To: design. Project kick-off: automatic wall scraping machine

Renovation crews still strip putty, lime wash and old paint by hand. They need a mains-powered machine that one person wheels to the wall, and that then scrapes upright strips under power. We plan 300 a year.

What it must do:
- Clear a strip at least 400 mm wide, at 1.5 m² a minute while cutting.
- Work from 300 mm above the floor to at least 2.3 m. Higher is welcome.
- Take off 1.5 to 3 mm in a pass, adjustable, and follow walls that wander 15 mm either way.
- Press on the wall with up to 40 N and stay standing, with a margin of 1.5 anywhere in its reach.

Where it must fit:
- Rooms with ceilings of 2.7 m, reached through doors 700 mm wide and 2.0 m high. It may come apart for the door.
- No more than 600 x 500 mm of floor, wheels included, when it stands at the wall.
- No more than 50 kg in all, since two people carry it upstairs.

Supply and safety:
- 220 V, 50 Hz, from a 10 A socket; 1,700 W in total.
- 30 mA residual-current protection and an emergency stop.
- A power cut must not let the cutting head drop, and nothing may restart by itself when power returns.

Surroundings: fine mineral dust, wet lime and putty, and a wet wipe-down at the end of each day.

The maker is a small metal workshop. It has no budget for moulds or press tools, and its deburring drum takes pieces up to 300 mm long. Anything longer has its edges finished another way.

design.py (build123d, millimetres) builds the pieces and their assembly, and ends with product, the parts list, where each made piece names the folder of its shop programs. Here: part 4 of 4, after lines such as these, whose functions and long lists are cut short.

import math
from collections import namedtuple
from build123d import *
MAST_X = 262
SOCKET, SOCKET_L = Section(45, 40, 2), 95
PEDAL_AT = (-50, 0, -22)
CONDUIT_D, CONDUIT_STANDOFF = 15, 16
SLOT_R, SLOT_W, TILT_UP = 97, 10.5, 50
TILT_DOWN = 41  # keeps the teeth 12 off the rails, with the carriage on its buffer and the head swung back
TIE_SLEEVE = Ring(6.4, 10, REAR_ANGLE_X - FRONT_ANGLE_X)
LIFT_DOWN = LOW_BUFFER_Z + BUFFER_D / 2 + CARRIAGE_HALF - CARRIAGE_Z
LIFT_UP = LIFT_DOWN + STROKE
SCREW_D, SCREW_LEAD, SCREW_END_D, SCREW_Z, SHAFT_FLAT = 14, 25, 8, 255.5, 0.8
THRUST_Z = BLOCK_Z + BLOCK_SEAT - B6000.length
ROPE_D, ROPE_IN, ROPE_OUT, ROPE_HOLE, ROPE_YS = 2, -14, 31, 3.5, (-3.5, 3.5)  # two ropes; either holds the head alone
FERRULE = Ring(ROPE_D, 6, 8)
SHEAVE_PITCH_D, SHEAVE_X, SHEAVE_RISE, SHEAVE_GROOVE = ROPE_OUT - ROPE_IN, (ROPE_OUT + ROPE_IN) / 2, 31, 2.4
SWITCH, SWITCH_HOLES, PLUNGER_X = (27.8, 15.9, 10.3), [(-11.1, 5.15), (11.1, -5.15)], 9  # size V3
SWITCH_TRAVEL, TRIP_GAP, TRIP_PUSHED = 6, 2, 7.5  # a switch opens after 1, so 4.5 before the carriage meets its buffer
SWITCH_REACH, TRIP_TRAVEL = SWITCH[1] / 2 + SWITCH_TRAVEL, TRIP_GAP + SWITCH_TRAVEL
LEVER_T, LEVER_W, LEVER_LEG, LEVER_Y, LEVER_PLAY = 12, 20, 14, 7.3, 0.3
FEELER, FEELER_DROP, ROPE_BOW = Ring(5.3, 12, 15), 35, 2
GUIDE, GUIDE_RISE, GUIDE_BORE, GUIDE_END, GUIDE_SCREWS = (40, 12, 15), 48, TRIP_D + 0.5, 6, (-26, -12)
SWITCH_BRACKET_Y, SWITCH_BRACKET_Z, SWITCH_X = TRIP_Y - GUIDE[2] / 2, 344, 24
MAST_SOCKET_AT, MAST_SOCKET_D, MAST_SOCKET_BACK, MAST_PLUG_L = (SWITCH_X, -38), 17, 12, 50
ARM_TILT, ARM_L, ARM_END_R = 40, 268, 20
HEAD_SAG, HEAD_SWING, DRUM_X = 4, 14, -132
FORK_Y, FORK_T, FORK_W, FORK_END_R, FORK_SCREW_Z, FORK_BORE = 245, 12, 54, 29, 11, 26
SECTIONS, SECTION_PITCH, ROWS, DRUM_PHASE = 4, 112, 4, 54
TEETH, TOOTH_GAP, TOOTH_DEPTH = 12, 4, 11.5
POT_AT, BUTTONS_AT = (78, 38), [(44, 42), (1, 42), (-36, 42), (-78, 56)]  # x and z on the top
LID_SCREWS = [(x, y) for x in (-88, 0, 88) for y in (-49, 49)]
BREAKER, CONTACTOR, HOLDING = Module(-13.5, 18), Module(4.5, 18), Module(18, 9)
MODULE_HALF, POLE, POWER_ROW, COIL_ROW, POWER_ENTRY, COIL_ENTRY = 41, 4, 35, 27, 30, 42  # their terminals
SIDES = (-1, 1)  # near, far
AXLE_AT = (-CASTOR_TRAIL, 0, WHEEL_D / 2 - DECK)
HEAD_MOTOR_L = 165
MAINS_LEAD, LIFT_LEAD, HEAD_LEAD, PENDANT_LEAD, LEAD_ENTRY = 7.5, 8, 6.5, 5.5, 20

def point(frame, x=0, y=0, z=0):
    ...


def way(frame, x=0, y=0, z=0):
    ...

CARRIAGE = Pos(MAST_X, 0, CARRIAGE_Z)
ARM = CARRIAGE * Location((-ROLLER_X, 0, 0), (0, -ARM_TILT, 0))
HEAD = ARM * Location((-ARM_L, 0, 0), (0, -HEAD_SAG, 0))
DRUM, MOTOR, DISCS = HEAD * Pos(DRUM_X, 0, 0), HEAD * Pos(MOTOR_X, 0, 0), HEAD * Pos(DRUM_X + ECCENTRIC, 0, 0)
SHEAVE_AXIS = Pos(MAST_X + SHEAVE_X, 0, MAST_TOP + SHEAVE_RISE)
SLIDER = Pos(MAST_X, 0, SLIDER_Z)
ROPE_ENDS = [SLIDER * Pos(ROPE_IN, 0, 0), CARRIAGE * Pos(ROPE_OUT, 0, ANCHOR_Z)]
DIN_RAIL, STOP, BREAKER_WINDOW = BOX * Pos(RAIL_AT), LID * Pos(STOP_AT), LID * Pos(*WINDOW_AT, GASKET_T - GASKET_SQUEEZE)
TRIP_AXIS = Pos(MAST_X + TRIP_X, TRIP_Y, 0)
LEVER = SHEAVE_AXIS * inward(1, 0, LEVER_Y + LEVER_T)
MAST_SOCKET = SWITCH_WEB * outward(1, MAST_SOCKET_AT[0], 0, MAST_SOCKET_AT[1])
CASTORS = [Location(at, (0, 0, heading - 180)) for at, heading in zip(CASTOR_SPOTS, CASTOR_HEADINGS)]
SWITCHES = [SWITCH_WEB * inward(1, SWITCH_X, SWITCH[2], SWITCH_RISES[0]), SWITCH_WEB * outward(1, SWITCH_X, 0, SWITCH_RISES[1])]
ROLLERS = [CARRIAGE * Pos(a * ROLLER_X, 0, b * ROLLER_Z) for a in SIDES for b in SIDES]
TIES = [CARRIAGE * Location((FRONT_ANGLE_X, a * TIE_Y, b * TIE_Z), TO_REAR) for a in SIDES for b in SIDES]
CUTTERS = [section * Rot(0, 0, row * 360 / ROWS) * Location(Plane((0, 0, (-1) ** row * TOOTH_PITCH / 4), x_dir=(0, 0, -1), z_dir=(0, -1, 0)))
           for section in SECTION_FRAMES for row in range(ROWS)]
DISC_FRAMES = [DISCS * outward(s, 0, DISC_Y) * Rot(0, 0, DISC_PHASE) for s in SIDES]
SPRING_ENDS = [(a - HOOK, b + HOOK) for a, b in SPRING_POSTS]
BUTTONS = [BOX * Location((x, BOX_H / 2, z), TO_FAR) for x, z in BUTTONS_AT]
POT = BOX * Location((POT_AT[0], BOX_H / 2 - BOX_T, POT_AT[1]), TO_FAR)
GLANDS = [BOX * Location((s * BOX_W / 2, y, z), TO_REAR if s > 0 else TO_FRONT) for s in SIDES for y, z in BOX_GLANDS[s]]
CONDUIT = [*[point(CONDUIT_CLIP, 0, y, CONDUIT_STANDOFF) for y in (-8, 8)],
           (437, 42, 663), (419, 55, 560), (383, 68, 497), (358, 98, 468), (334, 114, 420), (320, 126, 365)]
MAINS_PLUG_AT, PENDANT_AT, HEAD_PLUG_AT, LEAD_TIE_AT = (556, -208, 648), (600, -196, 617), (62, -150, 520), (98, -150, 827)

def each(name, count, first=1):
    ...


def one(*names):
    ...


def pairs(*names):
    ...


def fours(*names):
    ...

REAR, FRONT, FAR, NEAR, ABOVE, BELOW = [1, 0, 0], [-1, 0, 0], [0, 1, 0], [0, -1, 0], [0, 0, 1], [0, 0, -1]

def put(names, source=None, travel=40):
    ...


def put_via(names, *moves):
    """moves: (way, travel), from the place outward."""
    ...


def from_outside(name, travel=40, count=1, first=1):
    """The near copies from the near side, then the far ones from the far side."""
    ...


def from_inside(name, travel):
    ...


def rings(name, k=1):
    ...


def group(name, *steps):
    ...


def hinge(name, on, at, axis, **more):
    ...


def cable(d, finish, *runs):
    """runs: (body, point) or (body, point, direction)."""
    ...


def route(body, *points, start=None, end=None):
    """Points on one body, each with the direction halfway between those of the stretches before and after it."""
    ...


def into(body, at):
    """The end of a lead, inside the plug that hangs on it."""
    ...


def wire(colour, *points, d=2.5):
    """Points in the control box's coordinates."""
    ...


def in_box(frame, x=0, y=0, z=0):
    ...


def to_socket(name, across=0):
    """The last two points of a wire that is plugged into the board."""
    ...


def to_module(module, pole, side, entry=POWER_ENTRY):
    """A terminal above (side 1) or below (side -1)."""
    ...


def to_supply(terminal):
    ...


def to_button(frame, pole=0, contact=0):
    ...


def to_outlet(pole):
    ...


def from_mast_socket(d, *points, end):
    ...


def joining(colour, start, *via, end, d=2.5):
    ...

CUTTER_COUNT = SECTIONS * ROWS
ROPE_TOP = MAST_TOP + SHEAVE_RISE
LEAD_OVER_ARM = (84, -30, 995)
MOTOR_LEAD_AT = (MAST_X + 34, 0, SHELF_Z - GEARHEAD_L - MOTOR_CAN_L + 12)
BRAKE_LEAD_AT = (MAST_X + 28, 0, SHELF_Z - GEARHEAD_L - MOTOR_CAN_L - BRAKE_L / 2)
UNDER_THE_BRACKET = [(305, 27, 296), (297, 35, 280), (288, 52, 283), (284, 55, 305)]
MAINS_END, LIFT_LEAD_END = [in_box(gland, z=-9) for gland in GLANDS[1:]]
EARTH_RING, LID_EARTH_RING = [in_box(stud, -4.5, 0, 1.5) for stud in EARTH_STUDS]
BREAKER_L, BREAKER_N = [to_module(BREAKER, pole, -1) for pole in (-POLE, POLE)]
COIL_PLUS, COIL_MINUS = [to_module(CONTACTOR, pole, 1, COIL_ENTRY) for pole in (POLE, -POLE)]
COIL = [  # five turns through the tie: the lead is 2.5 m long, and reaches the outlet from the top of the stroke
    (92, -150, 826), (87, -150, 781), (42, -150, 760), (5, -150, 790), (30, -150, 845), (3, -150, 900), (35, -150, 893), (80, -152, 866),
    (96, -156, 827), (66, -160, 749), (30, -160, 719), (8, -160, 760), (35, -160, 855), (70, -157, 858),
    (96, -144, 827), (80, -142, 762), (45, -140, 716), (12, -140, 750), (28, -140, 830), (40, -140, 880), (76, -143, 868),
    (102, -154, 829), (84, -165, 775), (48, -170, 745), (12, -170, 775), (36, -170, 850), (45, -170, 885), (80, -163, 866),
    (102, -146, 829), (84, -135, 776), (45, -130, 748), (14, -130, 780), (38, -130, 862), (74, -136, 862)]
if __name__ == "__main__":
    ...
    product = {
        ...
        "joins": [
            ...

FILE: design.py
            *[[f"Upright-{k}", other, "weld"] for k in (1, 2) for other in (f"Spigot-{k}", "Top bar-1", "Lower bar-1")],
            *[[f"Stay plate-{k}", other, "weld"] for k in (1, 2) for other in ("Top bar-1", "Lower bar-1")],
            *[[f"Foot post-{k}", other, "weld"] for k in (1, 2) for other in (f"Foot strut-{k}", f"Post pad-{k}", "Motor shelf-1")],
            *[["Mast stub-1", other, "weld"] for other in (*pairs("Foot strut"), "Mast-1")],
            *[[f"Slotted plate-{k}", other, "weld"] for k in (1, 2) for other in pairs("Tie angle")],
            *[[f"Rear plate-{k}", other, "weld"] for k in (1, 2) for other in ("Tie angle-3", "Anchor angle-1")],
            ["Rope anchor-1", "Anchor angle-1", "weld"], *[[other, "Mast-1", "weld"] for other in (*pairs("Buffer stud"), "Switch bracket-1")],
            *[[panel, other, "weld"] for panel in one("Box top", "Box floor") for other in one("Control box", "Lid frame")],
            ["Lid frame-1", "Control box-1", "weld"],
            *[["Cross bar-1", other, "weld"] for other in pairs("End plate", "Cheek")],
            *[["Drum tube-1", other, "weld"] for other in (*one("Idle journal", "Drive journal"), *each("Carrier", 2 * SECTIONS))],
            *[[f"Cutter seat-{k + 1}", carrier, "weld"] for k in range(CUTTER_COUNT) for carrier in each("Carrier", 2, k // ROWS * 2 + 1)],
            *[[f"Carbide tip-{k + 1}", f"Cutter bar-{k // TEETH + 1}", "solder"] for k in range(TEETH * CUTTER_COUNT)],  # with silver solder, by torch
            *[[f"Rail weight-{k}", f"Side rail-{k}", "glue"] for k in (1, 2)], ["Bearer weight-1", "Bearer-1", "glue"],
            *[[plug, "Bearer-1", "press"] for plug in pairs("Bearer plug")],
            *[[f"Fork dowel-{k + 1}", f"End plate-{k // 2 + 1}", "press"] for k in range(4)],
            *[[f"Rail plug-{k + 1}", f"Side rail-{k % 2 + 1}", "press"] for k in range(4)],
            *[[f"{a}-{k}", f"{b}-{k}", "press"] for k in (1, 2) for a, b in (
                ("Upright plug", "Upright"), ("Post plug", "Foot post"), ("Head bush", "Cheek"), ("Disc bearing outer", "Disc ring"))],
            *[[f"Roller bearing outer-{k + 1}", f"Roller-{k // 2 + 1}", "press"] for k in range(8)],
            ["Drum bearing outer-1", "Fork arm-1", "press"], ["Drum bearing outer-2", "Motor arm-1", "press"],
            ["Sheave bearing outer-1", "Sheave-1", "press"], ["Top bearing inner-1", "Lead screw-1", "press"],
            # the standoffs are clinched into the sheet
            *[[standoff, "Box lid-1", "press"] for standoff in fours("Standoff")],
            *[[module, "DIN rail-1", "snap"] for module in one("Breaker", "Contactor", "Holding contact")],
        ],
        "joints": [
            # at the wall it resists 143 N m; the wall's 40 N at the top of its reach are 92
            # it is pushed about with the carriage down, when it tips at 15 degrees; raised to the top, it tips at 6.5 to 8.5
            {"name": "lift", "type": "slide", "on": "frame", "moves": "carriage", "at": point(CARRIAGE), "axis": ABOVE, "range": [LIFT_DOWN, LIFT_UP]},
            hinge("tilt", "carriage", point(ARM), FAR, moves="arm", range=[ARM_TILT - TILT_DOWN, ARM_TILT + TILT_UP], holds_by=["Slotted plate-1", "Near arm tube-1"]),
            hinge("head swing", "arm", point(HEAD), FAR, moves="head", range=[-HEAD_SWING, HEAD_SWING], holds_by="load"),
            hinge("head lead", "arm", LEAD_OVER_ARM, NEAR, slack=True),
            hinge("mains plug", "frame", point(GLANDS[1], z=22), FAR, slack=True),
            hinge("pendant", "frame", point(GLANDS[0], z=22), FAR, slack=True),
            # the teeth run upward at the wall: their reaction keeps the ropes taut, and can't wedge the hanging head into the wall
            hinge("drum", "head", point(DRUM), FAR),
            hinge("head rotor", "head", point(MOTOR, y=FORK_Y), FAR),
            {"name": "slider", "type": "slide", "on": "frame", "moves": "slider", "at": point(SLIDER), "axis": BELOW, "range": [LIFT_DOWN, LIFT_UP]},
            hinge("lift screw", "frame", [MAST_X, 0, THRUST_Z], ABOVE),
            hinge("sheave", "frame", point(SHEAVE_AXIS), NEAR),
            *[hinge(f"guide disc {k}", "head", point(disc), FAR) for k, disc in enumerate(DISC_FRAMES, 1)],
            {"name": "trip rod", "type": "slide", "on": "frame", "moves": "trip rod", "at": point(TRIP_AXIS, z=SWITCH_BRACKET_Z + GUIDE_RISE),
             "axis": ABOVE, "range": [-TRIP_TRAVEL, TRIP_TRAVEL], "holds_by": "load"},
            hinge("slack lever", "frame", point(LEVER, z=LEVER_T / 2), NEAR),
            *[{"name": f"limit switch {k}", "type": "slide", "on": "frame", "moves": f"limit switch {k}", "at": point(switch, z=SWITCH[2] / 2),
               "axis": way(switch, y=-1), "range": [0, SWITCH_TRAVEL]} for k, switch in enumerate(SWITCHES, 1)],
            *[hinge(f"roller {k}", "carriage", point(roller), FAR) for k, roller in enumerate(ROLLERS, 1)],
            *[hinge(f"side roller {k}", "carriage", point(tie, z=TIE_SLEEVE.length / 2), REAR) for k, tie in enumerate(TIES, 1)],
            *[hinge(f"castor {k}", "frame", point(castor), ABOVE) for k, castor in enumerate(CASTORS, 1) if k % 2],
            *[hinge(f"wheel {k}", f"castor {k}" if k % 2 else "frame", point(castor, *AXLE_AT), way(castor, y=1)) for k, castor in enumerate(CASTORS, 1)],
            *[hinge(f"pedal {k}", f"castor {k}" if k % 2 else "frame", point(castor, *PEDAL_AT), way(castor, y=-1), range=[0, 15],
                    holds_by=[f"Castor pedal-{k}", f"Castor fork-{k}"]) for k, castor in enumerate(CASTORS, 1)],
        ],
        "stops": [
            {"joint": "lift", "at": LIFT_DOWN, "between": ["Tie angle-1", "Buffer-1"]},
            {"joint": "lift", "at": LIFT_UP, "between": ["Tie angle-2", "Buffer-2"]},
            *[{"joint": "tilt", "at": ARM_TILT + end, "between": ["Arm bolt-2", "Slotted plate-1"]} for end in (-TILT_DOWN, TILT_UP)],
            *[{"joint": "trip rod", "at": s * TRIP_TRAVEL, "between": ["Striker-1", switch]} for s, switch in zip(SIDES, pairs("Limit switch"))],
            *[{"joint": "head swing", "at": s * HEAD_SWING, "between": ["Cheek-1", "Stop screw-1"]} for s in SIDES],
        ],
        "couples": [
            {"follows": "slider", "drive": "lift", "ratio": 1, "cable": True},
            {"follows": "lift screw", "drive": "slider", "ratio": 360 / SCREW_LEAD, "between": ["Lead screw-1", "Lead nut-1"], "unit": True},
            {"follows": "head rotor", "drive": "drum", "between": ["Motor pulley-1", "Drum pulley-1"], "belt": "Belt-1"},
            *[{"follows": f"roller {k}", "drive": "lift", "between": [f"Roller-{k}", "Mast-1"], "friction": True} for k in range(1, 5)],
        ],
        "followers": [
            *[{"joint": "trip rod", "between": [collar, "Anchor angle-1"], "pushed": True} for collar in pairs("Trip collar")],
            {"joint": "slack lever", "between": ["Slack lever-1", "Trip rod-1"], "pushed": True},
            *[{"joint": f"limit switch {k}", "between": [f"Limit switch plunger-{k}", "Striker-1"], "toward": -1} for k in (1, 2)],
        ],
        "springs": [{"copy": f"Head spring-{k}", "from": ["arm", list(a)], "to": ["head", list(b)]} for k, (a, b) in enumerate(SPRING_ENDS, 1)],
        "drives": [
            # 2.2 N m on a 25 mm lead at 60% is 330 N; 210 rpm is 88 mm/s; the board limits the current to 4.8 A
            {"joint": "lift", "by": ["Lift gearhead-1", "Lift motor shaft-1"], "rated": 300, "peak": 400, "speed": 88, "brake": True},
            # 1,000 W at the shaft; 3,600 rpm through 22:26 is 3,050 rpm
            {"joint": "drum", "by": ["Head motor-1", "Head motor shaft-1"], "rated": 3.1, "peak": 6.5, "speed": 18280},
        ],
        "tools": [{"on": "Drum tube-1", "at": point(DRUM), "payload_kg": 0}],
        # Rails
        #   220 V AC, 10 A: mains plug > breaker with 30 mA trip > emergency stop > 24 V supply, and > contactor > outlet for the head's plug.
        #   24 V DC, 5.4 A: supply > the emergency stop's second contact > lift board J1. 12 V, 30 mA: the board's regulator, for its gate driver.
        # Loads and inputs
        #   Head motor, 7.3 A, double insulated: outlet, own lead. Contactor's coil, 0.1 A: J8, through the start button and the holding contact.
        #   Halt, on the box or the pendant, drops cutter and lift; nothing restarts by itself, and the lift runs without the cutter.
        #   Brake, 0.3 A: J3. Limit switches: J5. These three share the eight-core lead in the conduit, which is unplugged to lift the mast out.
        #   Up, down and halt buttons: J4. Pendant: J7. Speed knob: J6, with 22 kΩ at its zero end.
        # Plugs: JST VH with 2 ways (J1) and 3 (J2); JST XH with 2 (J3), 3 (J6), 4 (J5), 5 (J8) and 6 (J4 and J7, whose leads work in either).
        "cables": [
            # the ropes, with a ferrule swaged on each end
            *[cable(ROPE_D, "steel", ("slider", point(ROPE_ENDS[0], 0, y, -FERRULE.length), ABOVE), ("frame", (MAST_X + ROPE_IN, y, ROPE_TOP), ABOVE),
                    ("frame", point(SHEAVE_AXIS, 0, y, SHEAVE_PITCH_D / 2), REAR), ("frame", (MAST_X + ROPE_OUT, y, ROPE_TOP), BELOW),
                    ("frame", (MAST_X + ROPE_OUT - ROPE_BOW, y, ROPE_TOP - FEELER_DROP), BELOW),
                    ("carriage", point(ROPE_ENDS[1], 0, y, -FERRULE.length), BELOW)) for y in ROPE_YS],
            cable(HEAD_LEAD, "black rubber",
                  ("head", point(MOTOR, 27, FORK_Y - HEAD_MOTOR_L + 6, 8), (0.3, -0.2, 0.9)),
                  *route("arm", (58, 62, 969), (66, 10, 986), LEAD_OVER_ARM, start=(0, -0.9, 0.4), end=NEAR),
                  *route("head lead", (90, -80, 978), (84, -110, 922), (77, -140, 867), *COIL, (98, -150, 828), (123, -150, 765), (81, -150, 650)),
                  *into("head lead", HEAD_PLUG_AT)),
            *[cable(d, "black rubber", *route("frame", point(gland, z=-9), point(gland, z=22)), (body, bow, BELOW), *into(body, at))
              for body, d, gland, bow, at in (("mains plug", MAINS_LEAD, GLANDS[1], (570, -212, 775), MAINS_PLUG_AT),
                                              ("pendant", PENDANT_LEAD, GLANDS[0], (582, -221, 800), PENDANT_AT))],
            # the corrugated conduit and the eight-core lead in it; from the mast's socket, two cores each to motor, brake and both limit switches
            cable(CONDUIT_D, "black plastic", *route("frame", *CONDUIT, start=BELOW, end=BELOW)),
            cable(LIFT_LEAD, "black rubber", *route("frame", point(GLANDS[2], z=-9), point(GLANDS[2], z=22)),
                  *route("frame", (497, 78, 893), (472, 58, 886), (457, 38, 845), start=FRONT, end=BELOW),
                  *route("frame", *CONDUIT, start=BELOW, end=BELOW), ("frame", (314, 127, 335), BELOW),
                  *route("frame", point(MAST_SOCKET, z=MAST_PLUG_L), point(MAST_SOCKET, z=MAST_PLUG_L - LEAD_ENTRY))),
            from_mast_socket(4, (309, 22, 290), (318, 16, 225), (316, 4, 178), MOTOR_LEAD_AT, end=FRONT),
            from_mast_socket(3, (313, 24, 290), (323, 18, 220), (316, 4, 156), BRAKE_LEAD_AT, end=FRONT),
            *[from_mast_socket(3, *UNDER_THE_BRACKET, point(Pos(0, 0, -9) * switch, -SWITCH[0] / 2 - 8, 0, 5), point(switch, -SWITCH[0] / 2, 0, 5), end=REAR)
              for switch in SWITCHES],
            # mains lead to the breaker; earth to the box's stud, and on to the supply and the lid's stud
            wire("brown", MAINS_END, (-76, -32, 82), (10, 6, 78), (38, 36, 78), (47, 48, 79), *to_module(BREAKER, -POLE, 1)),
            wire("blue", MAINS_END, (-76, -35, 79), (10, 3, 75), (40, 38, 73), (53, 49, 74), *to_module(BREAKER, POLE, 1)),
            wire("yellow green", MAINS_END, (-80, -42, 94), (-72, -46, 108), (-62, -50, 104), EARTH_RING),
            wire("yellow green", EARTH_RING, (-58, -44, 88), (-20, -16, 79), (8, -5, 58), *to_supply("earth")),
            wire("yellow green", EARTH_RING, (-66, -44, 98), (-84, -36, 102), (-88, -27, 110), LID_EARTH_RING),
            # live: breaker > emergency stop > supply and contactor; neutral: breaker > supply and contactor; contactor > outlet
            joining("brown", BREAKER_L, (44, -50, 80), (20, -38, 80), (-60, 4, 76), end=to_button(STOP, -POLE, -POLE)),
            joining("brown", to_button(STOP, POLE, -POLE), (-56, 8, 72), (6, -2, 66), end=to_supply("L")),
            joining("brown", to_button(STOP, POLE, -POLE), (-58, 2, 80), (20, -41, 85), (46, -49, 86), (65, -50, 85), end=to_module(CONTACTOR, -POLE, -1)),
            joining("blue", BREAKER_N, (54, -49, 74), (38, -38, 70), (30, -8, 60), end=to_supply("N")),
            joining("blue", BREAKER_N, (70, -50, 74), end=to_module(CONTACTOR, POLE, -1)),
            joining("brown", to_module(CONTACTOR, -POLE, 1), (68, 49, 68), (61, 42, 47), (58, 14, 36), (61, -10, 31), end=to_outlet(-6)),
            joining("blue", to_module(CONTACTOR, POLE, 1), (75, 49, 68), (65, 42, 47), (62, 14, 28), (61, -10, 19), end=to_outlet(6)),
            # 24 V, in cores insulated for the mains: supply > emergency stop > board;
            # board > start button, with the holding contact across it > the contactor's coil > board
            joining("red", to_supply("+"), (8, 2, 34), (-54, 18, 70), end=to_button(STOP, -POLE, POLE)),
            joining("red", to_button(STOP, POLE, POLE), (-56, 18, 80), (20, -8, 85), end=to_socket("J1", 2)),
            joining("black", to_supply("-"), (28, -4, 46), (38, -12, 78), end=to_socket("J1", -2)),
            joining("red", to_socket("J8"), (30, 16, 70), (36, 12, 50), end=to_button(BUTTONS[0], -POLE), d=1.6),
            joining("red", to_socket("J8"), (38, 12, 86), (44, -30, 88), (50, -47, 91), (82, -50, 88), end=to_module(HOLDING, 0, -1), d=1.6),
            joining("red", to_button(BUTTONS[0], POLE), (44, 13, 50), (43, 30, 82), (50, 46, 95), (72, 50, 96), end=COIL_PLUS, d=1.6),
            joining("red", to_module(HOLDING, 0, 1), (84, 50, 85), end=COIL_PLUS, d=1.6),
            joining("black", COIL_MINUS, (62, 49, 89), (46, 44, 87), (36, 30, 86), end=to_socket("J8"), d=1.6),
            *[wire("grey", LIFT_LEAD_END, (72, 34, 22), (36, 32, 24), (22, 30, 60), *to_socket(socket), d=3) for socket in ("J2", "J3", "J5")],
            *[joining("grey", to_button(button), (x / 2, 14, 68), end=to_socket("J4")) for button, (x, _) in zip(BUTTONS[1:], BUTTONS_AT[1:])],
            wire("grey", in_box(POT, z=-8.5), (70, 37, 30), (34, 37, 28), (20, 38, 66), *to_socket("J6")),
            wire("grey", in_box(GLANDS[0], z=-9), (-74, -8, 82), (-46, 12, 86), *to_socket("J7"), d=3),
        ],
        "order": [
            put("Bearer-1"),
            put(pairs("Socket"), ABOVE), put(pairs("Knob strip"), REAR, 10), put(pairs("Side rail"), ABOVE), put("Rear rail-1", ABOVE),
            put(pairs("Handle stub"), ABOVE),
            *[put([f"Castor {part}-{k}" for part in ("plate", "fork", "wheel", "tyre", "pedal")], BELOW) for k in range(1, 5)],
            put([f"Castor strap-{k}" for k in (1, 3)], FAR, 20), put([f"Castor strap-{k}" for k in (2, 4)], NEAR, 20),
            put(pairs("Rail weight"), FRONT, 360), put("Bearer weight-1", NEAR, 400), *from_outside("Bearer plug"),
            put(each("Rail plug", 2), FRONT), put(each("Rail plug", 2, 3), REAR),
            group("handle",
                  put("Top bar-1"), *from_outside("Upright"), put("Lower bar-1", FRONT), put(pairs("Spigot"), BELOW, 80), put(pairs("Stay plate"), FRONT),
                  put(pairs("Upright plug"), ABOVE), put("Stay spacer-1", FRONT), put("Stay bolt-1", FAR, 60), put("Stay nut-1", NEAR, 20),
                  *from_outside("Hanging link"), *from_outside("Link screw"), *from_inside("Link nut", 9),
                  put("Conduit clip-1", FAR), put("Clip screw-1", NEAR, 10)),
            put("@handle", ABOVE, 150), put(each("Handle sleeve", 2), FAR), put(each("Handle sleeve", 2, 3), NEAR),
            *from_outside("Handle washer", 10, 4), put(fours("Handle bolt"), NEAR, 50), put(fours("Handle nut"), FAR, 20),
            *[group(f"roller {k}", put(f"Roller-{k}"), put(rings("Roller bearing", 2 * k - 1), NEAR, 15), put(f"Roller spacer-{k}", FAR),
                    put(rings("Roller bearing", 2 * k), FAR, 15), *from_outside("Roller shim", 10, first=2 * k - 1)) for k in range(1, 5)],
            group("carriage front",
                  put("Tie angle-1"), put(pairs("Slotted plate"), ABOVE), put("Tie angle-2", ABOVE), put("@roller 1", REAR), put("@roller 2", REAR),
                  put(each("Roller bolt", 2), NEAR, 70), put(each("Roller nut", 2), FAR, 20)),
            group("carriage rear",
                  put("Tie angle-3"), put(pairs("Rear plate"), ABOVE), put("Anchor angle-1", ABOVE), put("Rope anchor-1", FRONT, 20),
                  put("@roller 3", FRONT), put("@roller 4", FRONT), put(each("Roller bolt", 2, 3), NEAR, 70), put(each("Roller nut", 2, 3), FAR, 20),
                  put(each("Rope ferrule", 2, 3), FRONT, 20), put(fours("Tie bolt"), REAR, 125),
                  put(fours("Tie sleeve"), FRONT, 100), put(fours("Side roller"), FRONT, 100)),
            group("slider", put("Slider-1"), put(one("Lead nut", "Lead screw"), ABOVE, 1600), put("Nut keeper-1", ABOVE, 1010),
                  put(pairs("Slider screw"), ABOVE, 15), put(pairs("Rope ferrule"), BELOW, 15), put(rings("Top bearing"), ABOVE, 15)),
            group("foot bearing", put("Bearing block-1"), put(rings("Foot bearing"), BELOW, 20), put("Block circlip-1", BELOW, 10)),
            group("sheave", put("Sheave-1"), put(rings("Sheave bearing"), NEAR, 15), put("Sheave circlip-1", NEAR, 10), *from_outside("Sheave spacer")),
            group("trip rod", put("Trip rod-1"), put("Trip collar-2", BELOW, 2050), put("Trip collar-3", NEAR), put("Slack lever-1", NEAR),
                  put("Trip collar-4", NEAR), put(each("Collar screw", 3, 2), REAR, 10), put("Rope feeler-1", NEAR), put("Feeler screw-1", NEAR)),
            group("sheave block", put("@sheave"), put("@trip rod", FAR), put("Sheave cheek-1", NEAR), put("Rope keeper-1", FAR), put("Sheave cheek-2", FAR),
                  put(pairs("Sheave bolt"), NEAR, 60), put(pairs("Sheave nut"), FAR, 20)),
            group("mast",
                  put("Mast stub-1"), *from_outside("Foot strut"), *from_outside("Foot post"), put("Motor shelf-1", FRONT, 80), put("Mast-1", ABOVE, 140),
                  put(pairs("Post pad"), REAR), put(pairs("Buffer stud"), FRONT), put("Switch bracket-1", REAR), put(pairs("Post plug"), ABOVE, 20),
                  put("@slider", ABOVE, 2250), put("@foot bearing", BELOW, 200), put("Block screw-1", REAR, 15),
                  put("Foot shim-1", BELOW, 60), put("Foot lock nut-1", BELOW, 60), put("Coupling-1", BELOW, 60), put("Mast cap-1", ABOVE),
                  put(one("Lift gearhead", "Lift motor", "Lift brake", "Lift motor shaft"), BELOW, 140), put(pairs("Coupling screw"), FRONT, 20),
                  put(fours("Lift motor washer"), ABOVE, 20), put(fours("Lift motor screw"), ABOVE, 20), put(pairs("Buffer"), FRONT),
                  put("@carriage rear", REAR, 90), put("@carriage front", FRONT), put(fours("Tie nut"), FRONT),
                  put("@sheave block", ABOVE, 2200), *from_outside("Cap screw", 20, 2),
                  put("Trip collar-1", BELOW, 350), put("Collar screw-1", REAR, 10), put("Rod guide-1", BELOW, 120), put(pairs("Guide screw"), FAR, 25),
                  put("Striker-1", BELOW, 80), put("Striker screw-1", REAR, 15),
                  *[put([f"Limit switch-{k}", f"Limit switch plunger-{k}"], FAR) for k in (1, 2)], put(fours("Switch screw"), FAR, 20),
                  put("Mast socket-1", FAR), put("Mast socket nut-1", NEAR, 15)),
            put("@mast", ABOVE, SOCKET_L + 5), put("Mast plug-1", FAR, 20),
            *[put([f"Star knob-{k}", f"Star knob stud-{k}"], REAR, 20) for k in range(1, 5)],
            *[group(f"cutter {k}", put(f"Cutter bar-{k}"), put(each("Carbide tip", TEETH, TEETH * (k - 1) + 1), way(cutter, z=-1), 10))
              for k, cutter in enumerate(CUTTERS, 1)],
            group("drum",
                  put("Drum tube-1"), put("Idle journal-1", NEAR), put("Drive journal-1", FAR),
                  *[step for k in range(SECTIONS) for step in (put(f"Carrier-{SECTIONS - k}", FAR, 270), put(f"Carrier-{SECTIONS + 1 + k}", NEAR, 270))],
                  *[put(f"Cutter seat-{k}", way(cutter, y=1), 30) for k, cutter in enumerate(CUTTERS, 1)],
                  *[step for k, cutter in enumerate(CUTTERS, 1)
                    for step in (put(f"@cutter {k}", way(cutter, y=1)), put(each("Cutter screw", 2, 2 * k - 1), way(cutter, z=-1), 12))]),
            *[group(f"guide disc {k}", put(f"Disc ring-{k}"), put(rings("Disc bearing", k), outside, 15), put(f"Guide disc-{k}", outside, 15),
                    put(each("Disc screw", 4, 4 * k - 3), outside, 15), put(f"Eccentric hub-{k}", outside, 25), put(f"Hub circlip-{k}", inside, 10),
                    put(fork, outside, 15), put(each("Index screw", 2, 2 * k - 1), outside, 25), put(rings("Drum bearing", k), outside, 15))
              for k, fork, outside, inside in ((1, "Fork arm-1", NEAR, FAR), (2, "Motor arm-1", FAR, NEAR))],
            group("drive side", put("@guide disc 2"), put(one("Head motor", "Head motor shaft"), NEAR),
                  put(fours("Head motor washer"), FAR, 10), put(fours("Head motor screw"), FAR, 30)),
            group("head",
                  put("Cross bar-1"), *from_outside("End plate"), put(pairs("Cheek"), way(HEAD, x=1)), *from_inside("Head bush", 10),
                  *from_outside("Fork dowel", 15, 2), *from_outside("Spring post nut", 15), *from_outside("Spring post", 25),
                  put("Cheek spacer-1", way(HEAD, z=1)), put("Cheek bolt-1", NEAR, 105), put("Cheek nut-1", FAR, 15),
                  put("@drive side", FAR), put(each("Fork screw", 2, 3), FAR, 25), put("@drum", NEAR, 70),
                  put("@guide disc 1", NEAR, 60), put(each("Fork screw", 2), NEAR, 25), put("Drum shim-1", NEAR, 25), put("Drum nut-1", NEAR, 25),
                  put("Drum shim-2", FAR, 30), put("Drum shim-3", FAR, 30),
                  put(one("Drum key", "Motor key"), way(HEAD, x=1), 6), put(one("Drum pulley", "Motor pulley"), FAR, 30),
                  put(one("Drum pulley washer", "Motor pulley washer"), FAR, 10), put(one("Drum pulley screw", "Motor pulley screw"), FAR, 20),
                  {"put": ["Belt-1"], "in_place": "wound"},  # the endless belt goes on together with its pulleys
                  put("Nip guard-1", FAR), put("Belt cover-1", FAR), put(pairs("Guard screw"), FAR, 50)),
            group("arm",
                  put("Pivot boss-1"), put("Near arm tube-1", NEAR), put("Far arm tube-1", FAR), *from_outside("Crush sleeve", 20, 2),
                  *from_inside("Post sleeve", 20), *from_inside("Stop sleeve", 20), put(pairs("Bridge sleeve"), way(ARM, z=1)), put("Arm bridge-1", way(ARM, z=1)),
                  put(pairs("Bridge bolt"), way(ARM, z=1), 50), put(pairs("Bridge nut"), way(ARM, z=-1), 15),
                  *from_outside("Arm post outer nut", 15), *from_outside("Arm post screw", 50), *from_inside("Arm post inner nut", 12),
                  put("@head", way(HEAD, x=-1), 90), *from_outside("Pivot sleeve", 25), *from_outside("Friction washer", 10),
                  *from_outside("Disc spring", 10), *from_outside("Pivot washer", 10), put("Pivot bolt-1", NEAR, 130),
                  *from_outside("Pivot nut", 15.5), put("Stop screw-1", NEAR, 28),
                  put_via("Stop screw-2", (FAR, 32), (way(ARM, z=-1), 90)), *from_inside("Stop nut", 12)),
            put(pairs("Arm spacer"), FRONT, 130), put("@arm", way(ARM, x=-1), 200), *from_outside("Arm washer", 10, 2),
            put(pairs("Arm bolt"), NEAR, 110), put(pairs("Arm nut"), FAR, 25),
            put(pairs("Head spring"), way(ARM, z=1)), put("Head plug-1", BELOW), {"put": ["Cable tie-1"], "in_place": "tied"},
            group("lid",
                  put("Box lid-1"), put(fours("Standoff"), REAR, 15), put(one("Emergency stop", "Emergency stop head"), REAR), put("Button nut-5", FRONT),
                  put("Window gasket-1", REAR, 10), put(one("Breaker window", "Breaker window flap"), REAR),
                  put(pairs("Window screw"), REAR, 15), put(pairs("Window nut"), FRONT),
                  put("Earth stud-2", REAR, 15), *[put(f"Earth {part}-2", FRONT, 15) for part in ("washer", "ring terminal", "nut")],
                  put("Lift board-1", FRONT, 20), put(fours("Board screw"), FRONT, 15)),
            group("control box",
                  put("Control box-1"), put("Box top-1", ABOVE), put("Box floor-1", BELOW), put("Lid frame-1", REAR),
                  put("Earth stud-1", BELOW, 15), *[put(f"Earth {part}-1", ABOVE, 20) for part in ("washer", "ring terminal", "nut")],
                  put("Outlet gasket-1", FAR, 10), put("Outlet-1", FAR), put(pairs("Outlet screw"), FAR, 15), put_via(pairs("Outlet nut"), (NEAR, 30), (ABOVE, 15), (REAR, 120)),
                  put(each("Cable gland", 2), NEAR, 15), put("Cable gland-3", FAR, 15),
                  put_via(each("Gland nut", 2), (FAR, 15), (ABOVE, 20), (REAR, 70)), put_via("Gland nut-3", (NEAR, 15), (BELOW, 20), (REAR, 120)),
                  put_via("Potentiometer-1", (BELOW, 40), (REAR, 110)), put("Potentiometer nut-1", ABOVE, 25),
                  put("Speed knob-1", ABOVE, 20), put("Knob screw-1", FAR, 15),
                  *[put([f"Push button-{k}", f"Push button cap-{k}"], ABOVE) for k in range(1, 5)], put(fours("Button nut"), BELOW, 35)),
            put(pairs("Bar sleeve"), REAR), put("@control box", REAR), put(pairs("Box bolt"), FRONT), put(pairs("Box nut"), REAR, 20),
            put_via("Power supply-1", (ABOVE, 16), (REAR, 130)), put(fours("Supply screw"), BELOW, 15),
            put_via("Rail bracket-1", (NEAR, 5), (ABOVE, 13), (REAR, 90)), put(pairs("Rail bracket screw"), BELOW, 15),
            put_via("DIN rail-1", (REAR, 20), (NEAR, 5), (REAR, 60)), put(pairs("DIN rail screw"), REAR, 15),
            *[put(module, REAR, 80) for module in one("Breaker", "Contactor", "Holding contact")],
            put("Lid gasket-1", REAR, 15), put("@lid", REAR, 50), put(each("Lid screw", len(LID_SCREWS)), REAR, 15), put(one("Mains plug", "Pendant"), BELOW),
        ],
        "show": [
            {"move": {"drum": 720, "head swing": -6}, "seconds": 0.8},
            {"move": {"lift": -250, "drum": 1800}, "seconds": 1, "steady": True},
            {"move": {"lift": 750, "drum": 4680}, "seconds": 2.5, "steady": True},
            {"move": {"tilt": 80, "head lead": 80, "head swing": 0}, "seconds": 1},
            {"move": {"lift": LIFT_UP, "drum": 6480, "head swing": 5}, "seconds": 1.5, "steady": True},
        ],
        "carries": [{"on": ["Guide disc-1", "Guide disc-2"], "newtons": 40, "way": REAR}],
        "spec": {"grams": 47400, "volts": 220, "watts": 1700},
    }
